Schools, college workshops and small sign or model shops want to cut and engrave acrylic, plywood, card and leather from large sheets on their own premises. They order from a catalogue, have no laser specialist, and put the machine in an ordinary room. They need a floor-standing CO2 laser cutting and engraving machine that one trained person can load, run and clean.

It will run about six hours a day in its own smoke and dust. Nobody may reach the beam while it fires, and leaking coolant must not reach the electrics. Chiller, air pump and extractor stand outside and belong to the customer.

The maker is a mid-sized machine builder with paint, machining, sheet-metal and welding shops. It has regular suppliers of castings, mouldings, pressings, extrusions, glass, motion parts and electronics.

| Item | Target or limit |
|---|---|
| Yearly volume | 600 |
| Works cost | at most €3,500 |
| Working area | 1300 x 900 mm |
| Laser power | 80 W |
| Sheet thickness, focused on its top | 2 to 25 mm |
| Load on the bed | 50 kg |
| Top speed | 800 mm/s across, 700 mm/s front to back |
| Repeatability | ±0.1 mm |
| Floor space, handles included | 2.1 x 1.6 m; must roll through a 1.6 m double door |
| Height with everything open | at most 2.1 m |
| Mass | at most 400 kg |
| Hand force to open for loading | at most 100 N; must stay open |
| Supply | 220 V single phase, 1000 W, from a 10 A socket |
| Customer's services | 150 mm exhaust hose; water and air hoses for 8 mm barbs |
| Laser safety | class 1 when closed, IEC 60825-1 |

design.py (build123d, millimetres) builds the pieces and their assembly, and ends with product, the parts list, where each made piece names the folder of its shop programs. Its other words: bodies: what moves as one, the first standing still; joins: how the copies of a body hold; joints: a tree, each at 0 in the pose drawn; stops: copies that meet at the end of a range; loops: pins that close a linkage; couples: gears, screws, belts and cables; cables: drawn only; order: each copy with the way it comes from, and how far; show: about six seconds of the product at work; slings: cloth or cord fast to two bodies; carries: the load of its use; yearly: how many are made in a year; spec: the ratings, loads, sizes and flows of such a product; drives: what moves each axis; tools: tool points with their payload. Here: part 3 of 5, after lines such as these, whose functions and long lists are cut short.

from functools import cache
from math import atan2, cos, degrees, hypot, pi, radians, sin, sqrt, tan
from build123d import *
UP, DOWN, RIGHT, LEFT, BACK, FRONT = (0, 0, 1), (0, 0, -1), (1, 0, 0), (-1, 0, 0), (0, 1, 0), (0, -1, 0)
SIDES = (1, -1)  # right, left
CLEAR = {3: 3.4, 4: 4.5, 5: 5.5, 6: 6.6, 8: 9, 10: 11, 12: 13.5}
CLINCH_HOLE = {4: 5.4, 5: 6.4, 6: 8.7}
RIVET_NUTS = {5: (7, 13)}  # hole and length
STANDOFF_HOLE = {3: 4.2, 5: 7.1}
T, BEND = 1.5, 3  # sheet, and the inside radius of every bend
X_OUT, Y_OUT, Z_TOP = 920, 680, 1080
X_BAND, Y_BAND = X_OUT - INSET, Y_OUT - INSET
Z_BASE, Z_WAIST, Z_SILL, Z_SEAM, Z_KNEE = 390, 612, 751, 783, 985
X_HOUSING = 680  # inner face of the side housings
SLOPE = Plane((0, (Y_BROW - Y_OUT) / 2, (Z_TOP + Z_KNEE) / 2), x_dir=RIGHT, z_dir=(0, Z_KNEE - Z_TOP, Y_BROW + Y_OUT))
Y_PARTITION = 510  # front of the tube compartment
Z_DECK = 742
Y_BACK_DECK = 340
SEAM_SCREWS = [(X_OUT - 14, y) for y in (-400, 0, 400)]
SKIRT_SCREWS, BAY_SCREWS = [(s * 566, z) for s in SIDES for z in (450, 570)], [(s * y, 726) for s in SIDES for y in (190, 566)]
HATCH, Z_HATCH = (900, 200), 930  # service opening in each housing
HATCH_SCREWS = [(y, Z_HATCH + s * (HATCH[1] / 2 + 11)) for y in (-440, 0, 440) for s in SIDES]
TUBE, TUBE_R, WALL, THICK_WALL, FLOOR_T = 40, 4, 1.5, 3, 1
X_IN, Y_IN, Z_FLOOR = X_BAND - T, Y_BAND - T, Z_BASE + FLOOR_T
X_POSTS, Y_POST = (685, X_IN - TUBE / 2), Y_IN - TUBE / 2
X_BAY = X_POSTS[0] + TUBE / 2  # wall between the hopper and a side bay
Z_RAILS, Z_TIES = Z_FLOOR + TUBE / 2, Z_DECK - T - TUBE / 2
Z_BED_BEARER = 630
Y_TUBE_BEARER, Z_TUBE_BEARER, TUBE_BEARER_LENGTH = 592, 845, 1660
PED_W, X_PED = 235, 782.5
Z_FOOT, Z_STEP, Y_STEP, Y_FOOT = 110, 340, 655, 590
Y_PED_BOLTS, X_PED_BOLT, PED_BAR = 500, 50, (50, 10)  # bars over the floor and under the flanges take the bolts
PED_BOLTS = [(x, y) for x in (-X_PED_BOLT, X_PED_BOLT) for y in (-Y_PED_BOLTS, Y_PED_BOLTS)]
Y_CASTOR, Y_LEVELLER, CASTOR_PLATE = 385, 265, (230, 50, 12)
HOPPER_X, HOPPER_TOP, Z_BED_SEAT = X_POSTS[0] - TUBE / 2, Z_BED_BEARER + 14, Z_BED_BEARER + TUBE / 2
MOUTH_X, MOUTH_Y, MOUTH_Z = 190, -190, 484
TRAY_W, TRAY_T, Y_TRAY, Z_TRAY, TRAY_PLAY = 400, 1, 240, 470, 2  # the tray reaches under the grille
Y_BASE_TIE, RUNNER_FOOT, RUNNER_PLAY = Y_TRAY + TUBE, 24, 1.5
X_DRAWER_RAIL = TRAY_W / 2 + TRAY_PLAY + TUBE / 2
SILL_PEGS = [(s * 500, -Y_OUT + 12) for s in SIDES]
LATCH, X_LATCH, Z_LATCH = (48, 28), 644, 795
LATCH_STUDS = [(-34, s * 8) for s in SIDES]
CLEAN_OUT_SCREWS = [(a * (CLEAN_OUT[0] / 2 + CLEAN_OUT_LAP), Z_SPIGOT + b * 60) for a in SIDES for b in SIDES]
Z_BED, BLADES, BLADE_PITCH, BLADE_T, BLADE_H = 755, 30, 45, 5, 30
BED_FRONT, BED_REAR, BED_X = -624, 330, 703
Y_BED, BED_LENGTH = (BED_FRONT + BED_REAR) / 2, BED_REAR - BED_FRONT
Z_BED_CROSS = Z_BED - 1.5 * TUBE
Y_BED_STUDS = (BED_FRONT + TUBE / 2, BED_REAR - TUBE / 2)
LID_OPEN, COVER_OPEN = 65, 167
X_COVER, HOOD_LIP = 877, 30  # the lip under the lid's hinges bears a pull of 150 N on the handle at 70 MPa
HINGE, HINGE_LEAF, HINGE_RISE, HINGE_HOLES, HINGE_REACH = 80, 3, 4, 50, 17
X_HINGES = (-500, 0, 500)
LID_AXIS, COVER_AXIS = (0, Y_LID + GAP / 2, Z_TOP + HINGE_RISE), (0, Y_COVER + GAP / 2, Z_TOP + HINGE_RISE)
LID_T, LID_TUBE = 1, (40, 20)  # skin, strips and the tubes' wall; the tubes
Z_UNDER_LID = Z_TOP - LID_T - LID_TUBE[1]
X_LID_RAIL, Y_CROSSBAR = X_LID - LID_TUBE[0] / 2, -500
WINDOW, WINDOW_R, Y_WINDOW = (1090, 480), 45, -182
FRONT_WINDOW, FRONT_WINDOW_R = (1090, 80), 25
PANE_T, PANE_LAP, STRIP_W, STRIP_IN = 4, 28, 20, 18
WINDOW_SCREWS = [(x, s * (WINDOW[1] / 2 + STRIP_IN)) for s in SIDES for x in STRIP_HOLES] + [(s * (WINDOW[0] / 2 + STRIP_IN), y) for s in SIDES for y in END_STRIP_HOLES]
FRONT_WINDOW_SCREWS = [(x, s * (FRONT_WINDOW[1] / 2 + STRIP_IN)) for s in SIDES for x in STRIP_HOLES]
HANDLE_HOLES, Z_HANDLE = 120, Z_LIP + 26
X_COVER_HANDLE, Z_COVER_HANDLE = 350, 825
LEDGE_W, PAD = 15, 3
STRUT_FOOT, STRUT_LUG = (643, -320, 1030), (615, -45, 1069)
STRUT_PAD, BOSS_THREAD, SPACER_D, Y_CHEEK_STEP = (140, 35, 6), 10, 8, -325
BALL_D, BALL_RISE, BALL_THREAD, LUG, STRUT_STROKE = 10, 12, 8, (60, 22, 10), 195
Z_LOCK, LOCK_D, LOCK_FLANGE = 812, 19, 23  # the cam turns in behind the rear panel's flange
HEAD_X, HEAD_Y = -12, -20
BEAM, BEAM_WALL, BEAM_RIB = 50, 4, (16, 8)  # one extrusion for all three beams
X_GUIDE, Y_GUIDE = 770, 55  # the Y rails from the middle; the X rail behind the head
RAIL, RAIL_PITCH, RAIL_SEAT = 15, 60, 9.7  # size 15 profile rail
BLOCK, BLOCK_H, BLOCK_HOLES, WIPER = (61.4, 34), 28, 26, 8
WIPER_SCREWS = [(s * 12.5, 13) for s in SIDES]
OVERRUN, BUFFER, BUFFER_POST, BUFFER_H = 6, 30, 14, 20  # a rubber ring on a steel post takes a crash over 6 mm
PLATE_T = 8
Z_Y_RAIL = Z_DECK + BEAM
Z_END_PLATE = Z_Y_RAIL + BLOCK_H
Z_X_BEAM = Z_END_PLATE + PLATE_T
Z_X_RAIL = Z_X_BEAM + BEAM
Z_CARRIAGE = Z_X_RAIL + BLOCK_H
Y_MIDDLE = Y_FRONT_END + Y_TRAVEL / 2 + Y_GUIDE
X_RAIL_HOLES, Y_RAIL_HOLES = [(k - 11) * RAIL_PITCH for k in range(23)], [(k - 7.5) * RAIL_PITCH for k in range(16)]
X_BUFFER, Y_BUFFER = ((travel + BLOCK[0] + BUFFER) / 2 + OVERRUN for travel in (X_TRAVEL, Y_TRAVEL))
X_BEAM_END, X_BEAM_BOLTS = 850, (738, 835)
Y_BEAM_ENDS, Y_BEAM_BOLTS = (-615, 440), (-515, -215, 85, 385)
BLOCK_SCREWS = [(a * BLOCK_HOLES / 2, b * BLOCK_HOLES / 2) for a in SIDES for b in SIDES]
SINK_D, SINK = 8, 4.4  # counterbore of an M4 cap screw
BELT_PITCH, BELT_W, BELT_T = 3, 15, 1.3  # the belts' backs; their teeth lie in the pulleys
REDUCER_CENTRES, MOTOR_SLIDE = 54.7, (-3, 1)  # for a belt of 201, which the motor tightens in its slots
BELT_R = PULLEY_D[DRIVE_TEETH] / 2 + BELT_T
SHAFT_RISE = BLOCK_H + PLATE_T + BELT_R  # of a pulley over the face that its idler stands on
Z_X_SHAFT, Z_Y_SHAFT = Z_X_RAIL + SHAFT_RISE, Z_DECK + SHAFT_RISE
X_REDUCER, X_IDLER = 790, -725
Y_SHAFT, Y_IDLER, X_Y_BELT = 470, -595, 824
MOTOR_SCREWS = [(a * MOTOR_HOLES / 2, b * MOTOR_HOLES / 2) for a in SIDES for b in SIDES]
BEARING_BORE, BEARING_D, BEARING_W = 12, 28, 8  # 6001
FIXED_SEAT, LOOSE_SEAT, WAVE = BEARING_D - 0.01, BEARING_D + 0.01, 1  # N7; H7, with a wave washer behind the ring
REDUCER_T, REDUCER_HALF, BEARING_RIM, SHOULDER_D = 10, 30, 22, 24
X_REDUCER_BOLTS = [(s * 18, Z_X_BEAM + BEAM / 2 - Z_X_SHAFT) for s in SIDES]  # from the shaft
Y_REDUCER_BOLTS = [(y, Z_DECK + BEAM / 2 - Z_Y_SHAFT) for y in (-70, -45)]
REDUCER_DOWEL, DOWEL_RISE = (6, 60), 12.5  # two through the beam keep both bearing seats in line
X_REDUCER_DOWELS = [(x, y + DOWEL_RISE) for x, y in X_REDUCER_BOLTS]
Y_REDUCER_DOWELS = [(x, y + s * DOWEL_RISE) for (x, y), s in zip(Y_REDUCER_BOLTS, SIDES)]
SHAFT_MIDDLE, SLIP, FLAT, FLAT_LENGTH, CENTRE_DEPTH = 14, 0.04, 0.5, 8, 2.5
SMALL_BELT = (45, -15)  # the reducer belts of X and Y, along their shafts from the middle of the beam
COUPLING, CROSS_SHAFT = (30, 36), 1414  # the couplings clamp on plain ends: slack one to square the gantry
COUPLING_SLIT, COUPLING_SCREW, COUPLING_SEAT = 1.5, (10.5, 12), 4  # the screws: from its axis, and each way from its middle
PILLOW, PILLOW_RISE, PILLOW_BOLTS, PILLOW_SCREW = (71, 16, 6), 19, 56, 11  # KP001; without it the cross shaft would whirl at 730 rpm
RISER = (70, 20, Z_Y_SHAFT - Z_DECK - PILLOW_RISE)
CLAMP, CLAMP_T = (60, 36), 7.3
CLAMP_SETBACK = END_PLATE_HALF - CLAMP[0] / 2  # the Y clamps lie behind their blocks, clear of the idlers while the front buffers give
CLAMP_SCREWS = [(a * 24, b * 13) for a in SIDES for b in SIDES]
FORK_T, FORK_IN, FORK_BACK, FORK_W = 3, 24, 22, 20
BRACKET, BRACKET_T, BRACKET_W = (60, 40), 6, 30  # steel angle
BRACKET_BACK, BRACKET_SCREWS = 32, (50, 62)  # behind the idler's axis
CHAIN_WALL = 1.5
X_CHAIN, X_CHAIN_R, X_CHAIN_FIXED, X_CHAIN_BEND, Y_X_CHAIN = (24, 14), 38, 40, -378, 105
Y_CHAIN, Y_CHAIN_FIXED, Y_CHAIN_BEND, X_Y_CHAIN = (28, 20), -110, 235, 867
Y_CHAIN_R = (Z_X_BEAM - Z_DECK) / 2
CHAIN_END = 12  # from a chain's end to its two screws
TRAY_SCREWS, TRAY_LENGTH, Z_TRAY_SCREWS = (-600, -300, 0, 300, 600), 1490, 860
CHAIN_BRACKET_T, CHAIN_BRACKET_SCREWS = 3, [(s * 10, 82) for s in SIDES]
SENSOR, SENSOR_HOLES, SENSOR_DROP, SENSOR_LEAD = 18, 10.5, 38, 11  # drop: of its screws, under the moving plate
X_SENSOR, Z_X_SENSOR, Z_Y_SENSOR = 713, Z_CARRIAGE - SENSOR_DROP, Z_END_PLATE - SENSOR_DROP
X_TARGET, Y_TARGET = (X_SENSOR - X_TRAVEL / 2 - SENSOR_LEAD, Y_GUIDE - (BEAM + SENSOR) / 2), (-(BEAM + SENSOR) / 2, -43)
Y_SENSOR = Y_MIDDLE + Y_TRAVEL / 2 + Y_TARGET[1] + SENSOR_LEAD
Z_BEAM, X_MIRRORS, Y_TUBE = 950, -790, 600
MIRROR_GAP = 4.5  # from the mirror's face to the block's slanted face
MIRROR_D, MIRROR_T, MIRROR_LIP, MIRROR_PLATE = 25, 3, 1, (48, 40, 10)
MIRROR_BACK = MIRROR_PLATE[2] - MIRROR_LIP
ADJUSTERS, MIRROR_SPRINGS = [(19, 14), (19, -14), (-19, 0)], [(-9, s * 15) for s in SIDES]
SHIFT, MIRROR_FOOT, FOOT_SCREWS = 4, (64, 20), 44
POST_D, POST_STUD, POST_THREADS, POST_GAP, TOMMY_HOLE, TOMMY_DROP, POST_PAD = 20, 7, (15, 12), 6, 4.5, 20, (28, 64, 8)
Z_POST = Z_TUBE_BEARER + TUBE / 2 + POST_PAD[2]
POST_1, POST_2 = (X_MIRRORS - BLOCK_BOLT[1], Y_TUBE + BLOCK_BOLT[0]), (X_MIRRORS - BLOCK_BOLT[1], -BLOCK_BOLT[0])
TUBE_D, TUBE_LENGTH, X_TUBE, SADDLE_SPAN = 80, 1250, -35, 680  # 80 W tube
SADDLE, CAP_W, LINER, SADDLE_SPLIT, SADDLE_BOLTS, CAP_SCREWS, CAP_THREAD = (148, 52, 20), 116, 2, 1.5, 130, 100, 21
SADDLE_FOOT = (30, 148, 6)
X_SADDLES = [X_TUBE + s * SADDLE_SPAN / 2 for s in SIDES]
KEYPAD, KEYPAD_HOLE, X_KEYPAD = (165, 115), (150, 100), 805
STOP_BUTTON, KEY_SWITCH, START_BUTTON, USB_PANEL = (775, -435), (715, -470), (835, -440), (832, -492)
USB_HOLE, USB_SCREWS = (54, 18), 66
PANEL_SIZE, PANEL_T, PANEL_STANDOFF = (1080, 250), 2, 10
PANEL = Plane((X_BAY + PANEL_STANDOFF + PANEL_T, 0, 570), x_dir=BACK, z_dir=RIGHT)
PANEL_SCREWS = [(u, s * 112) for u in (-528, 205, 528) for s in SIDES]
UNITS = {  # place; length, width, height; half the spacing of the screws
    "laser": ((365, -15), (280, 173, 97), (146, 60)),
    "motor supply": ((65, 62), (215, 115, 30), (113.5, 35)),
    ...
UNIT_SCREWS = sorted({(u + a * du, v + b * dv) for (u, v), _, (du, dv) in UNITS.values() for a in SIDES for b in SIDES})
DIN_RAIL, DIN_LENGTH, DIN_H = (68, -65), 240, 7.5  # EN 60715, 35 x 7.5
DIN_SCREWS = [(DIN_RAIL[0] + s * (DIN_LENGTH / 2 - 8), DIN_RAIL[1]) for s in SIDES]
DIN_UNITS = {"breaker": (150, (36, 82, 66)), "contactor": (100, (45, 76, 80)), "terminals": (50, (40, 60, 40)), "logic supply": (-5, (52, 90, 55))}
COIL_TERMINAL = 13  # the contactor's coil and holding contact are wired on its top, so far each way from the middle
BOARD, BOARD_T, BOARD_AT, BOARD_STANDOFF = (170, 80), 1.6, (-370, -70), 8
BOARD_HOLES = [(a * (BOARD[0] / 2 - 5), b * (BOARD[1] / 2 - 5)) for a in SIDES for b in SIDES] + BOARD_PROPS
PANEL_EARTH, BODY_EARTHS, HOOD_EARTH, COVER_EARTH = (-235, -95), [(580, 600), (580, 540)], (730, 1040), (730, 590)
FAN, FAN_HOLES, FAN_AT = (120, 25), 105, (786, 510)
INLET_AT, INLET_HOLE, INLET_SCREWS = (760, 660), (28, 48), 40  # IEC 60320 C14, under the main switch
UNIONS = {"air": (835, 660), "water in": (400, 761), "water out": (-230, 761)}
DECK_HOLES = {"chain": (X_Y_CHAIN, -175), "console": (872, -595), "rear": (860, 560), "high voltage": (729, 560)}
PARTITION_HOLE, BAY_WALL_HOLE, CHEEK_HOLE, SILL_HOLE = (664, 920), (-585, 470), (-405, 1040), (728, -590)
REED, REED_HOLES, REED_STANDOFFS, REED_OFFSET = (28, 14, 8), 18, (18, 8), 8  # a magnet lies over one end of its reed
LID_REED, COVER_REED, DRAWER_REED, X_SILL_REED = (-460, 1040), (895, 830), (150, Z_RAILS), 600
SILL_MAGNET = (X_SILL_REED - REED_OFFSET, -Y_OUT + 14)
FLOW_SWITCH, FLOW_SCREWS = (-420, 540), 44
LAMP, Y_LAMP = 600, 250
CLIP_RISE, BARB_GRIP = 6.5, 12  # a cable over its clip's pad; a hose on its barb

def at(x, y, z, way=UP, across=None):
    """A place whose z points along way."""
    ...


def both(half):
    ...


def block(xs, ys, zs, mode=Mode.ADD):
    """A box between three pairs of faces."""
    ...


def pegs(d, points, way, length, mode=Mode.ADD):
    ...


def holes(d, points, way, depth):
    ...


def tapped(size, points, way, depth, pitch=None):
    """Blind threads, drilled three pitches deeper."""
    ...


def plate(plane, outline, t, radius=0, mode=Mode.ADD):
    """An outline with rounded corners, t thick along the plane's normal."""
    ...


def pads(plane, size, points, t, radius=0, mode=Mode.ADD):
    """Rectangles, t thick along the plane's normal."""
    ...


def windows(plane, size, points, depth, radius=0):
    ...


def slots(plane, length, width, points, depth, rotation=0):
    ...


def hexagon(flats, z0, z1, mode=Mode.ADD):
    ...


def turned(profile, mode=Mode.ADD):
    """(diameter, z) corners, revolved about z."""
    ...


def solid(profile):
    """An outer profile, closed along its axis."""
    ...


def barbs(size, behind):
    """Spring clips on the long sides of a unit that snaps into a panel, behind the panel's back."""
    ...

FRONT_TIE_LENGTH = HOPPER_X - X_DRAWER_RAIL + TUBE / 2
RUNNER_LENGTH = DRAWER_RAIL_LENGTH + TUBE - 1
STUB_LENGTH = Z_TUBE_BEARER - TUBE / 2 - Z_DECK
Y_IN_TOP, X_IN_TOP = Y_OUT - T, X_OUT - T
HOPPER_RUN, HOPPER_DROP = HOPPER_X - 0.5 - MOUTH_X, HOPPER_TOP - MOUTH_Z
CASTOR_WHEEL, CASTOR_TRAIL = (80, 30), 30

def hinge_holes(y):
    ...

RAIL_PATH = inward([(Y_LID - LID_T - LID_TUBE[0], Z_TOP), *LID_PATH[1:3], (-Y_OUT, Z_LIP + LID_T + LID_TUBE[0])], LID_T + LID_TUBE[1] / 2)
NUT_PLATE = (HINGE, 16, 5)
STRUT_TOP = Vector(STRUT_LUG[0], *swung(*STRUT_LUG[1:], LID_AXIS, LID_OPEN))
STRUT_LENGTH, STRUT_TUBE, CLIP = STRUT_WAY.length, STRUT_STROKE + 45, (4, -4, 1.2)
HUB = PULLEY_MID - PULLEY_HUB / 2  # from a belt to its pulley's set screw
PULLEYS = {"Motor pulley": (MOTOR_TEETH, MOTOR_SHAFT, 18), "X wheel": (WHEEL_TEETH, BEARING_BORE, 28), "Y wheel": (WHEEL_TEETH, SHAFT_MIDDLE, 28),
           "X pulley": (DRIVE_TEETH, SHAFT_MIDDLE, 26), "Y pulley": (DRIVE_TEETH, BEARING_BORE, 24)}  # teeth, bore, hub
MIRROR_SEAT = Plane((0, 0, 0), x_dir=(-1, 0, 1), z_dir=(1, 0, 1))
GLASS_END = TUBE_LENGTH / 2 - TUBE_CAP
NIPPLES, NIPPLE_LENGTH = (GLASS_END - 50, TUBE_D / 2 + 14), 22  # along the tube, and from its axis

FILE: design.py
def half_ring(width):
    """About the tube's axis, on its +y side."""
    with BuildSketch() as side:
        with Locations((0, (SADDLE[1] + SADDLE_SPLIT) / 2)):
            RectangleRounded(width, SADDLE[1] - SADDLE_SPLIT, 3)
        Circle(TUBE_D / 2 + LINER, mode=Mode.SUBTRACT)
    extrude(side.sketch, SADDLE[2] / 2, both=True)


def make_saddle():
    with BuildPart() as saddle:
        half_ring(SADDLE[0])
        holes(CLEAR[6], [(x, SADDLE[1], 0) for x in both(SADDLE_BOLTS / 2)], FRONT, SADDLE[1])
        tapped(6, [(x, SADDLE_SPLIT, 0) for x in both(CAP_SCREWS / 2)], BACK, CAP_THREAD)
    return saddle.part


def make_saddle_cap():
    with BuildPart() as cap:
        half_ring(CAP_W)
        holes(CLEAR[6], [(x, SADDLE[1], 0) for x in both(CAP_SCREWS / 2)], FRONT, SADDLE[1])
    return cap.part


def make_saddle_liner():
    with BuildPart() as liner:
        z = SADDLE[2] / 2
        turned([(TUBE_D, -z), (TUBE_D + 2 * LINER, -z), (TUBE_D + 2 * LINER, z), (TUBE_D, z)])
    return liner.part


def make_saddle_foot():
    """The saddle's bolts stand in its open slots, between two nuts each."""
    with BuildPart() as foot:
        pads(Plane.XY, SADDLE_FOOT[:2], [(0, 0)], SADDLE_FOOT[2], 3)
        slots(Plane.XY, CLEAR[6] + 4 * SHIFT, CLEAR[6], [(0, y) for y in both(SADDLE_BOLTS / 2 + SHIFT)], SADDLE_FOOT[2], 90)
    return foot.part


# ---------------------------------------------------------------- electrics

def make_electrical_plate():
    with BuildPart() as panel:
        pads(Plane.XY.offset(-PANEL_T), PANEL_SIZE, [(0, 0)], PANEL_T, 5)
        holes(CLEAR[5], [(u, v, 0) for u, v in PANEL_SCREWS], DOWN, PANEL_T)
        holes(CLINCH_HOLE[4], [(u, v, 0) for u, v in UNIT_SCREWS + DIN_SCREWS], DOWN, PANEL_T)
        holes(STANDOFF_HOLE[3], [(BOARD_AT[0] + u, BOARD_AT[1] + v, 0) for u, v in BOARD_HOLES], DOWN, PANEL_T)
        holes(5, [(*PANEL_EARTH, 0)], DOWN, PANEL_T)
    return panel.part


def make_interlock_board():
    with BuildPart() as board:
        pads(Plane.XY, BOARD, [(0, 0)], BOARD_T)
        holes(3.2, [(u, v, 0) for u, v in BOARD_HOLES], UP, BOARD_T)
    return board.part


PLUG = (18, 9, 8)
SOCKETS = {  # pluggable screw terminals on top of each unit
    "motor supply": {"mains": (92, -35), "x": (-92, 20), "y": (-92, -20)},
    "x driver": {"signal": (-40, 25), "power": (40, 25), "motor": (0, 25)},
    "y driver": {"signal": (-40, 25), "power": (40, 25), "motor": (0, 25)},
    "controller": {"power": (60, -45), "laser": (25, -45), "guards": (-10, -45), "x": (60, 45), "y": (35, 45), "x home": (10, 45), "y home": (-15, 45), "keypad": (-40, 45), "usb": (-65, 45)},
    "filter": {"line": (18, 0), "load": (-18, 0)},
    "laser": {"mains": (-125, -10), "control": (-125, 30), "protect": (-125, 55)},
}
HV_OUTLET, HV_RETURN = (64, 78), (64, 35)  # on the laser supply's fan end


def make_unit(name):
    """A cased supply, driver or controller with its fixing flange, cooling slots and sockets."""
    _, (length, width, height), (du, dv) = UNITS[name]
    with BuildPart() as unit:
        pads(Plane.XY, (length, width), [(0, 0)], height, 2)
        pads(Plane.XY, (2 * du + 10, width), [(0, 0)], 2, 2)
        holes(CLEAR[4], sorted({(a * du, b * dv, 0) for a in SIDES for b in SIDES}), UP, 2)
        pads(Plane.XY.offset(height), PLUG[:2], list(SOCKETS[name].values()), PLUG[2])
        if name != "filter":
            windows(Plane.XY.offset(height - 2), (3, width / 3), [(8 * k, -6) for k in range(-5, 6)], 2)
        if name == "laser":
            pegs(80, [(length / 2, -10, height / 2)], RIGHT, 2)
            pegs(12, [(length / 2, *HV_OUTLET)], RIGHT, 8)
            pegs(6, [(length / 2, *HV_RETURN)], RIGHT, 8)
    return unit.part


def make_din_rail():
    with BuildPart() as rail:
        half = [(13.5, 0), (13.5, DIN_H - 1), (17.5, DIN_H - 1), (17.5, DIN_H), (12.5, DIN_H), (12.5, 1)]
        plate(Plane.YZ.offset(-DIN_LENGTH / 2), half + [(-y, z) for y, z in reversed(half)], DIN_LENGTH)
        holes(CLEAR[4], [(u - DIN_RAIL[0], 0, 0) for u, _ in DIN_SCREWS], UP, 1)
    return rail.part


def make_din_unit(name):
    """On the top of its rail, which it grips with two clips; the terminals are on its shoulders."""
    width, length, height = DIN_UNITS[name][1]
    with BuildPart() as unit:
        block(both(width / 2), both(length / 2), (0, 0.7 * height))
        block(both(width / 2), both(length / 4), (0, height))
        for s in SIDES:
            windows(Plane.XY, (width, 5), [(0, s * 18.2)], 12)
            plate(Plane.YZ.offset(-8), [(s * y, z) for y, z in ((17.6, 12), (17.6, -1.05), (16.9, -1.05), (17.8, -4), (18.8, -4), (18.8, 12))], 16)
            holes(5, [(x, s * (length / 2 - 7), 0.7 * height) for x in (*both(width / 4), *[0] * (name == "contactor"))], DOWN, 3)
        if name == "contactor":
            holes(5, [(x, y, height) for x in both(width / 4) for y in both(COIL_TERMINAL)], DOWN, 3)
        if name == "breaker":
            block(both(width / 2 - 4), (2, 8), (height, height + 8))
    return unit.part


def make_keypad():
    with BuildPart() as keypad:
        pads(Plane.XY, KEYPAD, [(0, 0)], 4, 4)
        body = [size - 0.4 for size in KEYPAD_HOLE]
        pads(Plane.XY.offset(-22), body, [(0, 0)], 22, 2)
        windows(Plane.XY.offset(3), (76, 56), [(-32, 16)], 1)
        keys = [(x, y) for x in (24, 44, 64) for y in (38, 18, -2)] + [(x, y) for x in range(-56, 65, 20) for y in (-24, -42)]
        pads(Plane.XY.offset(4), (15, 12), keys, 1, 2)
        barbs(body, T)
    return keypad.part


def make_keypad_display():
    with BuildPart() as display:
        pads(Plane.XY.offset(3), (76, 56), [(-32, 16)], 1)
    return display.part


SWITCH_DEPTH = 42


def panel_switch(top):
    """22 mm switch on its panel at z = 0, with its terminals below."""
    turned(solid([(20, -SWITCH_DEPTH), (20, -14), (22, -14), (22, 0), (29, 0), (29, 3), *top]))


def make_stop_switch():
    with BuildPart() as switch:
        panel_switch([(24, 6), (24, 16)])
    return switch.part


def make_stop_mushroom():
    with BuildPart() as head:
        turned(solid([(26, 16), (40, 22), (40, 32), (32, 36)]))
    return head.part


def make_key_switch():
    with BuildPart() as switch:
        panel_switch([(26, 6), (26, 14), (22, 16)])
        pads(Plane.XZ.offset(-1), (18, 18), [(0, 24)], 2, 5)
    return switch.part


def make_start_button():
    with BuildPart() as switch:
        panel_switch([(27, 10), (21, 10), (21, 14)])
    return switch.part


def make_usb_panel():
    with BuildPart() as panel:
        pads(Plane.XY, (USB_SCREWS + 12, 32), [(0, 0)], 2, 3)
        pads(Plane.XY.offset(-22), [size - 0.6 for size in USB_HOLE], [(0, 0)], 22, 2)
        windows(Plane.XY.offset(-8), (13, 6), [(x, 0) for x in both(13)], 10)
        holes(CLEAR[3], [(x, 0, 0) for x in both(USB_SCREWS / 2)], UP, 2)
    return panel.part


def make_mains_inlet():
    """The socket is at -y, the main switch's rocker at +y."""
    with BuildPart() as inlet:
        y = INLET_HOLE[1] / 4
        pads(Plane.XY, (INLET_SCREWS + 10, INLET_HOLE[1] + 10), [(0, 0)], 3, 4)
        pads(Plane.XY.offset(-22), [size - 0.6 for size in INLET_HOLE], [(0, 0)], 22, 2)
        windows(Plane.XY.offset(-14), (24, 16), [(0, -y)], 17, 2)
        pads(Plane.XY.offset(-14), (2, 4), [(-7, -y - 2), (0, 2 - y), (7, -y - 2)], 12)
        plate(Plane.YZ.offset(-10), [(y - 7, 3), (y + 7, 3), (y + 7, 4), (y, 4.5), (y - 7, 8)], 20)
        holes(CLEAR[3], [(x, 0, 0) for x in both(INLET_SCREWS / 2)], UP, 3)
    return inlet.part


def make_fan():
    with BuildPart() as fan:
        size, depth = FAN
        pads(Plane.XY, (size, size), [(0, 0)], depth, 6)
        holes(size - 4, [(0, 0, 0)], UP, depth)
        pegs(42, [(0, 0, 0)], UP, depth - 2)
        with PolarLocations(0, 2, angular_range=180), Locations((0, 0, 1.5)):
            Box(size - 2, 5, 3)
        with PolarLocations(37, 7), Locations(Pos(0, 0, 13) * Rot(35, 0, 0)):
            Box(36, 24, 1.2)
        holes(CLEAR[4], [(a * FAN_HOLES / 2, b * FAN_HOLES / 2, 0) for a in SIDES for b in SIDES], UP, depth)
    return fan.part


def make_lamp():
    with BuildPart() as lamp:
        pads(Plane.XY, (LAMP, 24), [(0, 0)], 14, 3)
        pads(Plane.XY, (LAMP + 30, 16), [(0, 0)], 2, 3)
        holes(CLEAR[4], [(x, 0, 0) for x in both(LAMP / 2 + 8)], UP, 2)
    return lamp.part


def make_reed_switch():
    with BuildPart() as switch:
        pads(Plane.XY, REED[:2], [(0, 0)], REED[2], 1)
        holes(3.2, [(x, 0, 0) for x in both(REED_HOLES / 2)], UP, REED[2])
    return switch.part


def make_flow_switch():
    """The water passes along x."""
    with BuildPart() as switch:
        block(both(28), both(11), (0, 30))
        block(both(28), (0, 21), (0, 3))
        pegs(7, [(-48, 0, 19)], RIGHT, 96)
        holes(5, [(-48, 0, 19)], RIGHT, 96)
        holes(CLEAR[3], [(x, 16, 0) for x in both(FLOW_SCREWS / 2)], UP, 3)
    return switch.part


UNION_IN = 28


def make_union(inside):
    """Bulkhead union M12 x 1 with a hose barb outside."""
    with BuildPart() as union:
        turned(solid([*inside, (12, -10), (12, 2), (7, 2), (7, 17), (8, 17), (6.5, 23)]))
        hexagon(17, 0, 5)
        holes(5, [(0, 0, -UNION_IN)], UP, 2 * UNION_IN)
    return union.part


def make_hose_union():
    return make_union([(6.5, -UNION_IN), (8, -22), (7, -22), (7, -10)])


def make_air_union():
    """Inside, the 6 mm hose is pushed in."""
    with BuildPart() as union:
        add(make_union([(10.5, -UNION_IN), (10.5, -10)]))
        holes(6, [(0, 0, -UNION_IN)], UP, BARB_GRIP)
    return union.part


def make_cable_clip():
    """The cable runs along x."""
    with BuildPart() as clip:
        pads(Plane.XY, (20, 20), [(0, 0)], 1.5, 2)
        pads(Plane.XY, (6, 9), [(0, 0)], CLIP_RISE + 4.5)
        holes(4.5, [(-5, 0, CLIP_RISE)], RIGHT, 10)
    return clip.part


def make_grommet(hole):
    """On a sheet that lies from z = 0 down."""
    with BuildPart() as grommet:
        turned([(hole - 4, -T - 1.5), (hole + 1.4, -T - 1.5), (hole + 1.4, -T), (hole, -T), (hole, 0), (hole + 4, 0), (hole + 4, 2), (hole - 4, 2)])
    return grommet.part


# ---------------------------------------------------------------- standard parts

CAP_HEADS = {3: (5.5, 2.5), 4: (7, 3), 5: (8.5, 4), 6: (10, 5)}
BUTTON_HEADS = {3: (5.7, 1.65, 2), 4: (7.6, 2.2, 2.5), 5: (9.5, 2.75, 3), 6: (10.5, 3.3, 4)}
FLATS = {3: 5.5, 4: 7, 5: 8, 6: 10, 8: 13, 10: 16, 12: 18}
NUT_HEIGHTS = {"ISO4032": {3: 2.4, 4: 3.2, 5: 4.7, 6: 5.2, 10: 8.4, 12: 10.8}, "ISO4035": {4: 2, 6: 3.2, 10: 5}, "ISO10511": {3: 4, 4: 5, 5: 6.2, 6: 7, 8: 9.2}}
WASHERS = {5: (5.3, 10, 1), 6: (6.4, 12, 1.6), 10: (10.5, 20, 2)}
LARGE_WASHER, CLAMP_WASHER = (6.4, 18, 1.6), (6.4, 17, 3)  # ISO 7093 and DIN 6340


def make_nut(d, flats, height):
    with BuildPart() as nut:
        hexagon(flats, 0, height)
        holes(d, [(0, 0, 0)], UP, height)
    return nut.part


def make_rivet_nut(d):
    """Its head lies on z = 0."""
    hole, length = RIVET_NUTS[d]
    with BuildPart() as nut:
        turned([(d, -length), (hole, -length), (hole, 0), (hole + 1, 0), (hole + 1, 0.6), (d + 1, 0.6), (d + 1, d + 1 - length), (d, d + 1 - length)])
    return nut.part


@cache
def make_standard(name):
    """A screw, nut, washer or press-in fastener, by its name."""
    kind, size = name.split()
    d, length = (float(n) for n in (size.lstrip("M") + "x0").split("x")[:2])
    if kind in NUT_HEIGHTS:
        return make_nut(d, FLATS[d], NUT_HEIGHTS[kind][d])
    with BuildPart() as part:
        if kind in ("ISO4762", "ISO7380", "ISO4017", "ISO4026", "ROD", "TAPPING"):
            pegs(d, [(0, 0, 0)], DOWN, length)
        if kind == "ISO4762":
            pegs(CAP_HEADS[d][0], [(0, 0, 0)], UP, d)
            hexagon(CAP_HEADS[d][1], 0.45 * d, d, Mode.SUBTRACT)
        elif kind == "ISO7380":
            head, height, key = BUTTON_HEADS[d]
            turned(solid([(head, 0), (head, 0.15 * height), (0.9 * head, 0.4 * height), (key + 1, height)]))
            hexagon(key, 0.4 * height, height, Mode.SUBTRACT)
        elif kind == "ISO4017":
            hexagon(FLATS[d], 0, round(0.66 * d, 1))
        elif kind == "TAPPING":
            turned(solid([(1.9 * d, 0), (1.9 * d, 0.5 * d), (1.3 * d, 0.8 * d)]))
        elif kind == "ISO4026":
            hexagon(d / 2, -2, 0, Mode.SUBTRACT)
        elif kind == "ISO7089":
            bore, outside, thickness = WASHERS[d]
            turned([(bore, 0), (outside, 0), (outside, thickness), (bore, thickness)])
        elif kind == "CLINCH":
            hole, height = CLINCH_HOLE[d], 2 if d < 6 else 4
            turned([(d, -0.9), (hole, -0.9), (hole, 0), (hole + 2.4, 0), (hole + 2.4, height), (d, height)])
        elif kind == "STANDOFF":
            turned([(d, 0), (STANDOFF_HOLE[d], 0), (STANDOFF_HOLE[d], length), (d, length)])
        elif kind in ("STUD", "ISO2338", "MAGNET"):
            pegs(d, [(0, 0, 0)], UP, length)
        elif kind == "FOOT":
            turned(solid([(0.84 * d, -length), (d, 0)]))
        elif kind == "ORING":
            Torus((d + length) / 2, length / 2)
    return part.part


def make_ring(inner, outer, width):
    with BuildPart() as ring:
        turned([(inner, 0), (outer, 0), (outer, width), (inner, width)])
    return ring.part


# ---------------------------------------------------------------- where the copies lie

HERE, ALONG_Y, UPRIGHT, TURNED, FLIPPED = Location(), Rot(0, 0, 90), Rot(0, -90, 0), Rot(0, 0, 180), Rot(180, 0, 0)
GANTRY, HEAD = Pos(0, HEAD_Y, 0), Pos(HEAD_X, HEAD_Y, 0)
LID = Pos(LID_AXIS) * Rot(-LID_OPEN, 0, 0) * Pos(LID_AXIS).inverse()
ON_SLOPE, ON_PANEL = Location(SLOPE), Location(PANEL)
Y_DRIVE = [at(s * X_GUIDE, Y_SHAFT, Z_Y_SHAFT, (s, 0, 0), (0, s, 0)) for s in SIDES]  # z along the shaft, y up
X_DRIVE = GANTRY * at(X_REDUCER, Y_GUIDE, Z_X_SHAFT, BACK, LEFT)
NEAR, FAR = Pos(0, 0, -BEAM / 2), Pos(0, 0, BEAM / 2) * Rot(0, 180, 0)  # a reducer's two plates
Y_SHAFTS = [Y_DRIVE[0], Y_DRIVE[1] * TURNED]
MOTORS = [Y_DRIVE[0] * Pos(0, REDUCER_CENTRES, -BEAM / 2 - REDUCER_T), X_DRIVE * Pos(0, REDUCER_CENTRES, BEAM / 2)]
SMALL_BELTS = [Y_DRIVE[0] * Pos(0, 0, SMALL_BELT[1]), X_DRIVE * Pos(0, 0, SMALL_BELT[0])]
IDLERS = [*(Pos(s * X_Y_BELT, Y_IDLER, Z_Y_SHAFT) * ALONG_Y for s in SIDES), GANTRY * Pos(X_IDLER, Y_GUIDE, Z_X_SHAFT)]
BLOCKS = [*(GANTRY * Pos(s * X_GUIDE, Y_GUIDE, Z_Y_RAIL) * ALONG_Y for s in SIDES), HEAD * Pos(0, Y_GUIDE, Z_X_RAIL)]

CLAMPS = [*(GANTRY * Pos(s * X_Y_BELT, Y_GUIDE + CLAMP_SETBACK, Z_Y_SHAFT + BELT_R - BELT_T) * ALONG_Y for s in SIDES), HEAD * at(0, Y_GUIDE, Z_X_SHAFT - BELT_R + BELT_T, DOWN)]
MIRRORS = [at(X_MIRRORS, Y_TUBE, Z_BEAM, LEFT, BACK), GANTRY * at(X_MIRRORS, 0, Z_BEAM, LEFT, FRONT), HEAD * Pos(0, 0, Z_BEAM)]
SEATS = [mirror * Location(MIRROR_SEAT) for mirror in MIRRORS]
LASER = at(X_TUBE, Y_TUBE, Z_BEAM, RIGHT)
BALLS = [[Vector(s * x, y, z) for x, y, z in (STRUT_FOOT, STRUT_TOP)] for s in SIDES]
STRUTS = [at(*foot, tuple((top - foot).cross(Vector(-s, 0, 0)).cross(top - foot)), tuple(top - foot)) for s, (foot, top) in zip(SIDES, BALLS)]
HANDLES = [LID * at(0, -Y_OUT, Z_HANDLE, FRONT), *(at(x, Y_OUT, Z_COVER_HANDLE, BACK) for x in both(X_COVER_HANDLE))]
HINGES = [Pos(x, *LID_AXIS[1:]) for x in X_HINGES] + [Pos(x, *COVER_AXIS[1:]) * TURNED for x in X_HINGES]
FLAPS = [LID * hinge for hinge in HINGES[:3]] + HINGES[3:]
WINDOWS = [LID * Pos(0, Y_WINDOW, Z_TOP), LID * ON_SLOPE]  # on the skin's outer face
LATCHES = [at(s * X_LATCH, -Y_IN_TOP, Z_LATCH, FRONT, (s, 0, 0)) for s in SIDES]
LOCK = at(0, Y_OUT, Z_LOCK, BACK)
REEDS = [at(X_HOUSING + T - REED_STANDOFFS[0], *LID_REED, LEFT), at(COVER_REED[0], Y_OUT - REED_STANDOFFS[1], COVER_REED[1], FRONT),
         at(DRAWER_REED[0], Y_BASE_TIE - TUBE / 2, DRAWER_REED[1], FRONT), Pos(X_SILL_REED, -Y_POST, Z_DECK - T)]
MAGNETS = [LID * at(X_LID_RAIL, LID_REED[0] + REED_OFFSET, Z_UNDER_LID, DOWN), at(X_COVER - 7, Y_IN_TOP, COVER_REED[1], FRONT),
           at(DRAWER_REED[0] - REED_OFFSET, Y_TRAY, DRAWER_REED[1], BACK), at(*SILL_MAGNET, Z_SILL, DOWN)]
BUFFERS = [Pos(s * X_GUIDE, Y_MIDDLE + y, Z_Y_RAIL) for s in SIDES for y in both(Y_BUFFER)] + [GANTRY * Pos(x, Y_GUIDE, Z_X_RAIL) for x in both(X_BUFFER)]
MIRROR_FEET = [Pos(*POST_1, Z_POST) * ALONG_Y, GANTRY * Pos(*POST_2, Z_X_BEAM)]
Z_REAR_POST = Z_POST + PLATE_T + POST_GAP
TARGETS = [GANTRY * Pos(X_GUIDE, Y_GUIDE, Z_END_PLATE) * Pos(Y_TARGET), HEAD * Pos(*X_TARGET, Z_CARRIAGE)]
EARTHS = [*(at(X_BAY + T, y, z, RIGHT) for y, z in BODY_EARTHS), ON_PANEL * Pos(PANEL_EARTH), at(HOOD_EARTH[0], Y_PARTITION + T, HOOD_EARTH[1], BACK), at(*COVER_EARTH, Z_TOP - T, DOWN)]
WATER_UNIONS = [at(x, Y_OUT, z, BACK) for x, z in (UNIONS["water in"], UNIONS["water out"])]
Z_WATER = UNIONS["water in"][1]
BARBS = [WATER_UNIONS[0] * Pos(0, 0, -UNION_IN), *(LASER * turn * Pos(0, -NIPPLES[1], NIPPLES[0] - NIPPLE_LENGTH) for turn in (HERE, FLIPPED)),
         *(at(FLOW_SWITCH[0] - s * 48, FLOW_SWITCH[1], Z_WATER, (s, 0, 0)) for s in SIDES), WATER_UNIONS[1] * Pos(0, 0, -UNION_IN)]  # their tips, as the water passes them
CROSS = at(0, Y_SHAFT, Z_Y_SHAFT, RIGHT)
X_LAMP_LEAD, Y_BAY_LEADS, X_HOME_LEAD = LAMP / 2 - 30, Y_PARTITION - 18, PARTITION_HOLE[0] - 10
SENSORS = [at(X_GUIDE - BEAM / 2, Y_SENSOR, Z_Y_SENSOR, LEFT, FRONT), GANTRY * at(X_SENSOR, Y_GUIDE - BEAM / 2, Z_X_SENSOR, FRONT)]
SKIRT_FACES, BAY_FACES = ([(s, x, y, z) for s in SIDES for y, z in screws] for x, screws in ((X_BAND, SKIRT_SCREWS), (X_OUT, BAY_SCREWS)))
PEDESTAL_BOLTS = [(s * X_PED + x, y) for s in SIDES for x, y in PED_BOLTS]
BED_STUDS = [(s * X_POSTS[0], y) for s in SIDES for y in Y_BED_STUDS]
Z_BED_NUT = Z_BED_CROSS - TUBE / 2 - NUT_HEIGHTS["ISO4032"][10]
SADDLE_LEGS = [(x, Y_TUBE + y) for x in X_SADDLES for y in both(SADDLE_BOLTS / 2)]
Z_SADDLE_FOOT = Z_TUBE_BEARER + TUBE / 2 + SADDLE_FOOT[2]
SWITCHES = (STOP_BUTTON, KEY_SWITCH, START_BUTTON)
Z_X_CHAIN, Z_Y_CHAIN = Z_X_RAIL + X_CHAIN[1] / 2 + X_CHAIN_R, Z_DECK + Y_CHAIN[1] / 2 + Y_CHAIN_R
HOPPER_SLOPES = [at(s * MOUTH_X, 0, MOUTH_Z, (-HOPPER_DROP, 0, s * HOPPER_RUN), (s * HOPPER_RUN, 0, HOPPER_DROP)) for s in SIDES]


def lid_rails(k):
    (y0, z0), (y1, z1) = RAIL_PATH[k:k + 2]
    return [LID * at(s * X_LID_RAIL, y0, z0, (0, z1 - z0, y0 - y1), (0, y1 - y0, z1 - z0)) for s in SIDES]


PLACES = {
    "Base rail": [Pos(s * x, 0, Z_RAILS) * ALONG_Y for s in SIDES for x in X_POSTS],
    "Base tie": [Pos(0, y, Z_RAILS) for y in (Y_BASE_TIE, Y_POST)],
    "Front tie": [Pos(s * (HOPPER_X - FRONT_TIE_LENGTH / 2), -Y_POST, Z_RAILS) for s in SIDES],
    "Drawer rail": [Pos(s * X_DRAWER_RAIL, (Y_BASE_TIE - Y_POST) / 2, Z_RAILS) * ALONG_Y for s in SIDES],
    "Drawer runner": [Pos(0, Y_BASE_TIE - (TUBE + RUNNER_LENGTH) / 2, 0) * turn for turn in (HERE, TURNED)],
    "Floor bar": [turn * Pos(X_PED, y, Z_FLOOR + PED_BAR[1] / 2) for turn in (HERE, TURNED) for y in both(Y_PED_BOLTS)],
    "Post": [Pos(s * x, t * Y_POST, (Z_RAILS + Z_TIES) / 2) * UPRIGHT for s in SIDES for x in X_POSTS for t in SIDES],
    "Top tie": [Pos(0, t * Y_POST, Z_TIES) for t in SIDES],
    "Rail bearer": [Pos(s * X_GUIDE, 0, Z_TIES) * ALONG_Y for s in SIDES],
    "Bed bearer": [Pos(s * X_POSTS[0], 0, Z_BED_BEARER) * ALONG_Y for s in SIDES],
    "Bearer stub": [Pos(s * X_GUIDE, Y_TUBE_BEARER, Z_DECK + STUB_LENGTH / 2) * UPRIGHT for s in SIDES],
    "Side skirt": [HERE, TURNED],
    "Side panel": [HERE, TURNED],
    "Bay cover": [HERE, TURNED],
    "Hopper side": [HOPPER_SLOPES[0] * Pos(0, 0, -T), HOPPER_SLOPES[1]],
    "Pedestal belly": [Pos(s * X_PED, 0, 0) for s in SIDES],
    "Pedestal side": [Pos(s * X_PED, 0, 0) * turn for s in SIDES for turn in (HERE, TURNED)],
    "Pedestal bar": [Pos(s * X_PED, y, Z_BASE - T - PED_BAR[1] / 2) for s in SIDES for y in both(Y_PED_BOLTS)],
    "Castor plate": [Pos(s * X_PED, t * y, Z_FOOT + T + CASTOR_PLATE[2] / 2) for s in SIDES for t in SIDES for y in (Y_CASTOR, Y_LEVELLER)],
    "Castor": [Pos(s * X_PED, t * Y_CASTOR, Z_FOOT) for s in SIDES for t in SIDES],
    "Castor wheel": [at(s * X_PED, t * Y_CASTOR + CASTOR_TRAIL, CASTOR_WHEEL[0] / 2, RIGHT) for s in SIDES for t in SIDES],
    "Levelling foot": [Pos(s * X_PED, t * Y_LEVELLER, 0) for s in SIDES for t in SIDES],
    "Weld nut": [Pos(x, y, Z_BED_SEAT) for x, y in BED_STUDS],
    "Y beam washer": [at(s * X_GUIDE, y, Z_DECK - T - THICK_WALL, DOWN) for s in SIDES for y in Y_BEAM_BOLTS],
    "Bracket rivet nut": [Pos(s * X_Y_BELT, Y_IDLER - back, Z_DECK - T) for s in SIDES for back in BRACKET_SCREWS],
    "Hatch cover": [at(s * X_OUT, 0, Z_HATCH, (s, 0, 0)) for s in SIDES],
    "Lid ledge": [Pos(s * (X_HOUSING - LEDGE_W / 2), 0, 0) for s in SIDES],
    "Strut pad": [at(s * X_HOUSING, STRUT_FOOT[1], Z_UNDER_LID - PAD - T - STRUT_PAD[1] / 2, (-s, 0, 0)) for s in SIDES],
    "Strut boss": [at(s * (X_HOUSING - STRUT_PAD[2]), *STRUT_FOOT[1:], (-s, 0, 0)) for s in SIDES],
    "Lid top rail": lid_rails(0),
    "Lid slope rail": lid_rails(1),
    "Lid lip rail": lid_rails(2),
    "Strut lug": [LID * at(s * (STRUT_LUG[0] + BALL_RISE), *STRUT_LUG[1:], (s, 0, 0), (0, s, 0)) for s in SIDES],
    "Window strip": [place * Pos(0, s * (size[1] / 2 + STRIP_IN), -2 * LID_T - PANE_T) for place, size in zip(WINDOWS, (WINDOW, FRONT_WINDOW)) for s in SIDES],
    "Window end strip": [WINDOWS[0] * Pos(s * (WINDOW[0] / 2 + STRIP_IN), 0, -2 * LID_T - PANE_T) for s in SIDES],
    "Hinge": HINGES,
    "Hinge flap": FLAPS,
    "Hood nut plate": [hinge * Pos(0, HINGE_REACH, -HINGE_RISE - T - NUT_PLATE[2]) for hinge in HINGES],
    "Hinge nut plate": [flap * Pos(0, -HINGE_REACH, -HINGE_RISE - NUT_PLATE[2] - (Z_TOP - Z_UNDER_LID if k < 3 else T)) for k, flap in enumerate(FLAPS)],
    "Hinge spacer": [LID * Pos(x, y, Z_UNDER_LID) for x, y, _ in hinge_holes(LID_AXIS[1] - HINGE_REACH)],
    "Handle": HANDLES,
    "Ball stud": [pose * at(s * (x + BALL_RISE), y, z, (-s, 0, 0)) for pose, (x, y, z) in ((HERE, STRUT_FOOT), (LID, STRUT_LUG)) for s in SIDES],
    "Gas spring": STRUTS,
    "Gas spring rod": STRUTS,
    "Socket clip": [strut * at(x + CLIP[0], 0, CLIP[1], BACK) for strut in STRUTS for x in (0, STRUT_LENGTH)],
    "Sill latch": LATCHES,
    "Bed side": [Pos(s * (BED_X - TUBE / 2), Y_BED, Z_BED - TUBE / 2) * Rot(0, 0, s * 90) for s in SIDES],
    "Bed cross tube": [Pos(0, y, Z_BED_CROSS) for y in Y_BED_STUDS],
    "Comb": [Pos(0, BED_FRONT, Z_BED - TUBE), Pos(0, BED_REAR, Z_BED - TUBE) * TURNED],
    "Blade": [Pos((k - (BLADES - 1) / 2) * BLADE_PITCH, Y_BED, Z_BED - BLADE_H) * ALONG_Y for k in range(BLADES)],
    "Y beam": [Pos(s * X_GUIDE, 0, Z_DECK) * ALONG_Y for s in SIDES],
    "Y rail": [Pos(s * X_GUIDE, Y_MIDDLE, Z_Y_RAIL) * ALONG_Y for s in SIDES],
    "Rail block": BLOCKS,
    "Block wiper": [carriage * turn for carriage in BLOCKS for turn in (HERE, TURNED)],
    "Buffer": BUFFERS,
    "Buffer post": BUFFERS,
    "Buffer washer": [buffer * Pos(0, 0, BUFFER_H) for buffer in BUFFERS],
    "Y bearing plate": [Y_DRIVE[0] * FAR, Y_DRIVE[1] * NEAR],
    "Y shaft": Y_SHAFTS,
    "Bearing inner": [drive * side * Pos(0, 0, -BEARING_W) for drive in (*Y_DRIVE, X_DRIVE) for side in (NEAR, FAR)],
    "Wave washer": [side * Pos(0, 0, -BEARING_W - WAVE) for side in (Y_DRIVE[0] * FAR, Y_DRIVE[1] * NEAR, X_DRIVE * NEAR)],
    "Motor pulley": [belt * Pos(0, REDUCER_CENTRES, 0) * FLIPPED for belt in SMALL_BELTS],
    "Y wheel": SMALL_BELTS[:1],
    "X wheel": SMALL_BELTS[1:],
    "Y pulley": [shaft * Pos(0, 0, X_Y_BELT - X_GUIDE) * FLIPPED for shaft in Y_SHAFTS],
    "X pulley": [X_DRIVE],
    "Coupling": [at(s * (CROSS_SHAFT / 2 + 1), Y_SHAFT, Z_Y_SHAFT, RIGHT, UP) for s in SIDES],
    "Reducer belt": [belt * ALONG_Y for belt in SMALL_BELTS],
    "Y belt": [at(s * X_Y_BELT, Y_SHAFT, Z_Y_SHAFT, LEFT, FRONT) for s in SIDES],
    "Idler bracket": [idler * Pos(-BRACKET_BACK, 0, -SHAFT_RISE) * TURNED for idler in IDLERS],
    "Idler fork": IDLERS,
    "Idler": [idler * at(0, 0, 0, BACK) for idler in IDLERS],
    "Belt block": [GANTRY * Pos(s * X_Y_BELT, Y_GUIDE + CLAMP_SETBACK, Z_Y_SHAFT + BELT_R) * ALONG_Y for s in SIDES],
    "Belt clamp": CLAMPS,
    "Home switch": SENSORS,
    "Corner block": MIRRORS[:2],
    "Mirror foot": MIRROR_FEET,
    "Mirror plate": SEATS,
    "Mirror": SEATS,
    "Mirror ring": [seat * Pos(0, 0, MIRROR_T) for seat in SEATS],
    "Adjuster": [seat * Pos(x, y, -MIRROR_GAP) for seat in SEATS for x, y in ADJUSTERS],
    "Mirror spring": [seat * Pos(x, y, MIRROR_BACK) for seat in SEATS for x, y in MIRROR_SPRINGS],
    "Tube mirror cell": [LASER * turn * Pos(0, 0, GLASS_END) for turn in (HERE, FLIPPED)],
    "Saddle": [at(x, Y_TUBE, Z_BEAM, RIGHT) * TURNED for x in X_SADDLES],
    "Saddle liner": [at(x, Y_TUBE, Z_BEAM, RIGHT) for x in X_SADDLES],
    "Saddle foot": [Pos(x, Y_TUBE, Z_SADDLE_FOOT - SADDLE_FOOT[2]) for x in X_SADDLES],
    "Stepper driver": [ON_PANEL * Pos(*UNITS[name][0]) for name in ("x driver", "y driver")],
    "Reed switch": REEDS,
    "Switch nut": [at(x, y, Z_TOP - T, DOWN) for x, y in SWITCHES],
    "Hose union": WATER_UNIONS,
    "Hose clip": [barb * Pos(0, 0, BARB_GRIP / 2) for barb in BARBS],
    "Cable clip": [at(X_KEYPAD, CHEEK_HOLE[0], Z_TOP - T, DOWN), at(X_LAMP_LEAD + 200, Y_BAY_LEADS, Z_TOP - T, DOWN), at(X_LAMP_LEAD, Y_LAMP + 130, Z_TOP - T, DOWN, BACK),
                   at(X_HOME_LEAD, Y_BACK_DECK + 80, Z_DECK, UP, BACK)],
    "Union nut": [at(x, Y_IN_TOP, z, FRONT) for x, z in UNIONS.values()],
    "Grommet": [Pos(x, y, Z_DECK) for x, y in DECK_HOLES.values()] + [at(PARTITION_HOLE[0], Y_PARTITION + T, PARTITION_HOLE[1], BACK)],
    "Small grommet": [at(X_BAY + T, *BAY_WALL_HOLE, RIGHT), at(X_HOUSING + T, *CHEEK_HOLE, RIGHT), Pos(*SILL_HOLE, Z_DECK)],
}
PLACES["Bearing outer"], PLACES["Idler hub"], PLACES["Saddle cap"] = PLACES["Bearing inner"], PLACES["Idler"], PLACES["Saddle liner"]


def set_screw(hub, z, shaft):
    """Its tip stands on the shaft's flat."""
    return hub * at(shaft / 2 - FLAT + 5, 0, z, RIGHT)


def pulley_screws(name):
    return [set_screw(hub, HUB, PULLEYS[name][1]) for hub in PLACES[name]]


def leaf_screws(leaves, side):
    return [leaf * Pos(x, side * HINGE_REACH, HINGE_LEAF - HINGE_RISE) for leaf in leaves for x in both(HINGE_HOLES / 2)]


def through_reducers(y_points, x_points):
    return [drive * Pos(hand * x, y, 0) for drive, hand, points in (*zip(Y_DRIVE, SIDES, [y_points] * 2), (X_DRIVE * Rot(0, 180, 0), 1, x_points)) for x, y in points]


REDUCER_BOLTS = through_reducers(Y_REDUCER_BOLTS, X_REDUCER_BOLTS)
FOOT_SEATS = [foot * Pos(x, 0, PLATE_T) for foot in MIRROR_FEET for x in both(FOOT_SCREWS / 2)]
Z_BED_WASHER, Z_UNDER_FOOT = Z_BED_CROSS - TUBE / 2 + WALL, Z_SADDLE_FOOT - SADDLE_FOOT[2]
PANE_SCREWS = [place * Pos(x, y, 0) for place, screws in zip(WINDOWS, (WINDOW_SCREWS, FRONT_WINDOW_SCREWS)) for x, y in screws]
PILLOW_FEET = [Pos(0, Y_SHAFT + y, 0) for y in both(PILLOW_BOLTS / 2)]
Z_PILLOW = Z_DECK + RISER[2] + PILLOW[2]
Y_CHAIN_ENDS = [Pos(X_Y_CHAIN + x, y + CHAIN_END, z) for y, z in ((Y_CHAIN_FIXED, Z_DECK), (HEAD_Y + Y_GUIDE, Z_X_BEAM)) for x in both(6)]
X_CHAIN_ENDS = [GANTRY * Pos(x, Y_X_CHAIN + y, Z_X_RAIL + z) for x, z in ((X_CHAIN_FIXED - CHAIN_END, 0), (HEAD_X, 2 * X_CHAIN_R)) for y in both(6)]
REED_FEET = [[reed * Pos(x, 0, 0) for x in both(REED_HOLES / 2)] for reed in REEDS]
# The cap screws on gantry, head, rails and drives, all set screws, the bed's and posts' studs and the ball studs get medium thread lock.
FASTENERS = {  # each comes in along its own z
    "Pedestal bolt": ("ISO4017 M10x30", [Pos(x, y, Z_FLOOR + PED_BAR[1] + WASHERS[10][2]) for x, y in PEDESTAL_BOLTS]),
    "Pedestal washer": ("ISO7089 M10", [Pos(x, y, Z_FLOOR + PED_BAR[1]) for x, y in PEDESTAL_BOLTS]),
    "Foot nut": ("ISO4032 M12", [foot * at(0, 0, Z_FOOT, DOWN) for foot in PLACES["Levelling foot"]]),
    "Bed stud": ("ROD M10x50", [Pos(x, y, Z_BED_SEAT + 40) for x, y in BED_STUDS]),
    "Bed lock nut": ("ISO4035 M10", [Pos(x, y, Z_BED_NUT - NUT_HEIGHTS["ISO4035"][10]) for x, y in BED_STUDS]),
    "Bed nut": ("ISO4032 M10", [Pos(x, y, Z_BED_NUT) for x, y in BED_STUDS]),
    "Bed washer": ("ISO7089 M10", [Pos(x, y, Z_BED_WASHER) for x, y in BED_STUDS]),
    "Bed clamp nut": ("ISO4032 M10", [Pos(x, y, Z_BED_WASHER + WASHERS[10][2]) for x, y in BED_STUDS]),
    "Exhaust clinch nut": ("CLINCH M4", [at(x, Y_IN, z, FRONT) for x, z in CLEAN_OUT_SCREWS]),
    "Exhaust screw": ("ISO7380 M4x6", [at(x, Y_BAND + T, z, BACK) for x, z in CLEAN_OUT_SCREWS]),
    "Skirt clinch nut": ("CLINCH M4", [at(s * (x - T), y, z, (-s, 0, 0)) for s, x, y, z in SKIRT_FACES]),
    "Bay clinch nut": ("CLINCH M4", [at(s * (x - T), y, z, (-s, 0, 0)) for s, x, y, z in BAY_FACES]),
    "Bay screw": ("ISO7380 M4x6", [at(s * (x + T), y, z, (s, 0, 0)) for s, x, y, z in SKIRT_FACES + BAY_FACES]),
    "Hatch clinch nut": ("CLINCH M4", [at(s * X_IN_TOP, y, z, (-s, 0, 0)) for s in SIDES for y, z in HATCH_SCREWS]),
    "Hatch screw": ("ISO7380 M4x6", [at(s * (X_OUT + T), y, z, (s, 0, 0)) for s in SIDES for y, z in HATCH_SCREWS]),
    "Seam clinch nut": ("CLINCH M5", [at(s * x, y, Z_SEAM - T, DOWN) for s in SIDES for x, y in SEAM_SCREWS]),
    "Seam screw": ("ISO4762 M5x6", [Pos(s * x, y, Z_SEAM + T) for s in SIDES for x, y in SEAM_SCREWS]),
    "Window screw": ("ISO7380 M4x12", PANE_SCREWS),
    "Window nut": ("ISO10511 M4", [screw * at(0, 0, -2 * LID_T - PANE_T, DOWN) for screw in PANE_SCREWS]),
    "Hinge screw": ("ISO7380 M5x10", leaf_screws(HINGES, 1) + leaf_screws(FLAPS[3:], -1)),
    "Lid hinge screw": ("ISO7380 M5x30", leaf_screws(FLAPS[:3], -1)),
    "Handle screw": ("ISO7380 M6x12", [handle * at(x, 0, -t, DOWN) for handle, t in zip(HANDLES, (2 * LID_T, T, T)) for x in both(HANDLE_HOLES / 2)]),
    "Pad": ("FOOT 10x3", [at(s * (X_HOUSING - 8), Y_CROSSBAR, Z_UNDER_LID - PAD, DOWN) for s in SIDES] + [at(x, Y_OUT - 12, Z_SEAM, DOWN) for x in both(700)]),
    "Magnet": ("MAGNET 10x5", MAGNETS),
    "Cam screw": ("ISO7380 M4x6", [LOCK * at(0, 0, -28.5, DOWN)]),
    "Sill peg": ("STUD M5x10", [at(x, y, Z_SILL + T, DOWN) for x, y in SILL_PEGS]),
    "Latch stud": ("STUD M3x8", [latch * at(x, y, T, DOWN) for latch in LATCHES for x, y in LATCH_STUDS]),
    "Latch nut": ("ISO4032 M3", [latch * at(x, y, -2, DOWN) for latch in LATCHES for x, y in LATCH_STUDS]),
    "Y beam screw": ("ISO4762 M6x16", [washer * Pos(0, 0, CLAMP_WASHER[2]) for washer in PLACES["Y beam washer"]]),
    "Buffer screw": ("ISO7380 M6x30", [washer * Pos(0, 0, LARGE_WASHER[2]) for washer in PLACES["Buffer washer"]]),
    "X beam screw": ("ISO4762 M6x14", [GANTRY * Pos(s * x, Y_GUIDE, Z_X_BEAM + BEAM_RIB[1]) for s in SIDES for x in X_BEAM_BOLTS]),
    "Y rail screw": ("ISO4762 M4x16", [Pos(s * X_GUIDE, Y_MIDDLE + y, Z_Y_RAIL + RAIL_SEAT) for s in SIDES for y in Y_RAIL_HOLES]),
    "X rail screw": ("ISO4762 M4x16", [GANTRY * Pos(x, Y_GUIDE, Z_X_RAIL + RAIL_SEAT) for x in X_RAIL_HOLES]),
    "Block screw": ("ISO4762 M4x8", [carriage * Pos(x, y, BLOCK_H + PLATE_T - SINK) for carriage in BLOCKS for x, y in BLOCK_SCREWS]),
    "Wiper screw": ("ISO7380 M3x12", [wiper * at(BLOCK[0] / 2, y, z, RIGHT) for wiper in PLACES["Block wiper"] for y, z in WIPER_SCREWS]),
    "Y clamp screw": ("ISO4762 M4x30", [clamp * at(x, y, BELT_T - CLAMP_T, DOWN) for clamp in CLAMPS[:2] for x, y in CLAMP_SCREWS]),  # from below: the X beam stays on for a new belt
    "X clamp screw": ("ISO4762 M4x14", [CLAMPS[2] * at(x, y, BELT_T - CLAMP_T, DOWN) for x, y in CLAMP_SCREWS]),
    "Reducer bolt": ("ISO4762 M6x80", [bolt * Pos(0, 0, BEAM / 2 + REDUCER_T) for bolt in REDUCER_BOLTS]),
    "Reducer nut": ("ISO10511 M6", [bolt * at(0, 0, -BEAM / 2 - REDUCER_T, DOWN) for bolt in REDUCER_BOLTS]),
    "Reducer dowel": ("ISO2338 {}x{}".format(*REDUCER_DOWEL), [dowel * Pos(0, 0, -REDUCER_DOWEL[1] / 2) for dowel in through_reducers(Y_REDUCER_DOWELS, X_REDUCER_DOWELS)]),
    "Motor screw": ("ISO4762 M4x16", [motor * Pos(x, y, REDUCER_T) for motor in MOTORS for x, y in MOTOR_SCREWS]),
    "Motor set screw": ("ISO4026 M4x5", pulley_screws("Motor pulley")),
    "Wheel set screw": ("ISO4026 M4x5", pulley_screws("Y wheel") + pulley_screws("X wheel")),
    "Pulley set screw": ("ISO4026 M4x5", pulley_screws("Y pulley") + pulley_screws("X pulley")),
    "Coupling screw": ("ISO4762 M4x12", [hub * at(COUPLING_SCREW[0], COUPLING_SEAT, z, BACK) for hub in PLACES["Coupling"] for z in both(COUPLING_SCREW[1])]),
    "Pillow set screw": ("ISO4026 M4x5", [CROSS * at(BEARING_BORE / 2 + 5, 0, PILLOW_SCREW, RIGHT)]),
    "Pillow clinch nut": ("CLINCH M6", [foot * at(0, 0, Z_DECK - T, DOWN) for foot in PILLOW_FEET]),
    "Pillow washer": ("ISO7089 M6", [foot * Pos(0, 0, Z_PILLOW) for foot in PILLOW_FEET]),
    "Pillow bolt": ("ISO4762 M6x45", [foot * Pos(0, 0, Z_PILLOW + WASHERS[6][2]) for foot in PILLOW_FEET]),
    "Idler axle": ("ISO4762 M5x40", [idler * at(0, FORK_IN / 2 + FORK_T, 0, BACK) for idler in IDLERS]),
    "Idler nut": ("ISO10511 M5", [idler * at(0, -FORK_IN / 2 - FORK_T, 0, FRONT) for idler in IDLERS]),
    "Tension screw": ("ISO4017 M6x25", [idler * at(FORK_T - FORK_BACK, 0, 0, RIGHT) for idler in IDLERS]),
    "Fork nut": ("ISO4035 M6", [idler * at(-FORK_BACK, 0, 0, LEFT) for idler in IDLERS]),
    "Tension nut": ("ISO4035 M6", [idler * at(NUT_HEIGHTS["ISO4035"][6] - BRACKET_BACK, 0, 0, LEFT) for idler in IDLERS]),
    "Draw nut": ("ISO4032 M6", [idler * at(-BRACKET_BACK - BRACKET_T, 0, 0, LEFT) for idler in IDLERS]),
    "Y bracket screw": ("ISO4762 M5x20", [idler * Pos(-back, 0, BRACKET_T - SHAFT_RISE) for idler in IDLERS[:2] for back in BRACKET_SCREWS]),
    "X bracket screw": ("ISO4762 M5x14", [IDLERS[2] * Pos(-back, 0, BRACKET_T - SHAFT_RISE) for back in BRACKET_SCREWS]),
    "Tray screw": ("ISO7380 M4x8", [GANTRY * at(x, Y_GUIDE + BEAM / 2 + T, Z_TRAY_SCREWS, BACK) for x in TRAY_SCREWS]),
    "Chain bracket screw": ("ISO4762 M4x10", [HEAD * Pos(x, y, Z_CARRIAGE + PLATE_T + CHAIN_BRACKET_T) for x, y in CHAIN_BRACKET_SCREWS]),
    "Chain screw": ("ISO7380 M3x8", [end * Pos(0, 0, CHAIN_WALL) for end in Y_CHAIN_ENDS + X_CHAIN_ENDS[:2]]),
    "Head chain screw": ("ISO7380 M3x5", [end * Pos(0, 0, CHAIN_WALL) for end in X_CHAIN_ENDS[2:]]),
    "Chain nut": ("ISO10511 M3", [end * at(0, 0, -T, DOWN) for end in Y_CHAIN_ENDS[:2] + X_CHAIN_ENDS[:2]]),
    "Home target": ("ISO4017 M8x20", [target * FLIPPED for target in TARGETS]),
    "Target nut": ("ISO10511 M8", [target * Pos(0, 0, PLATE_T) for target in TARGETS]),
    "Home switch screw": ("ISO4762 M3x25", [sensor * Pos(x, 0, SENSOR) for sensor in SENSORS for x in both(SENSOR_HOLES / 2)]),
    "Foot washer": ("ISO7089 M5", FOOT_SEATS),
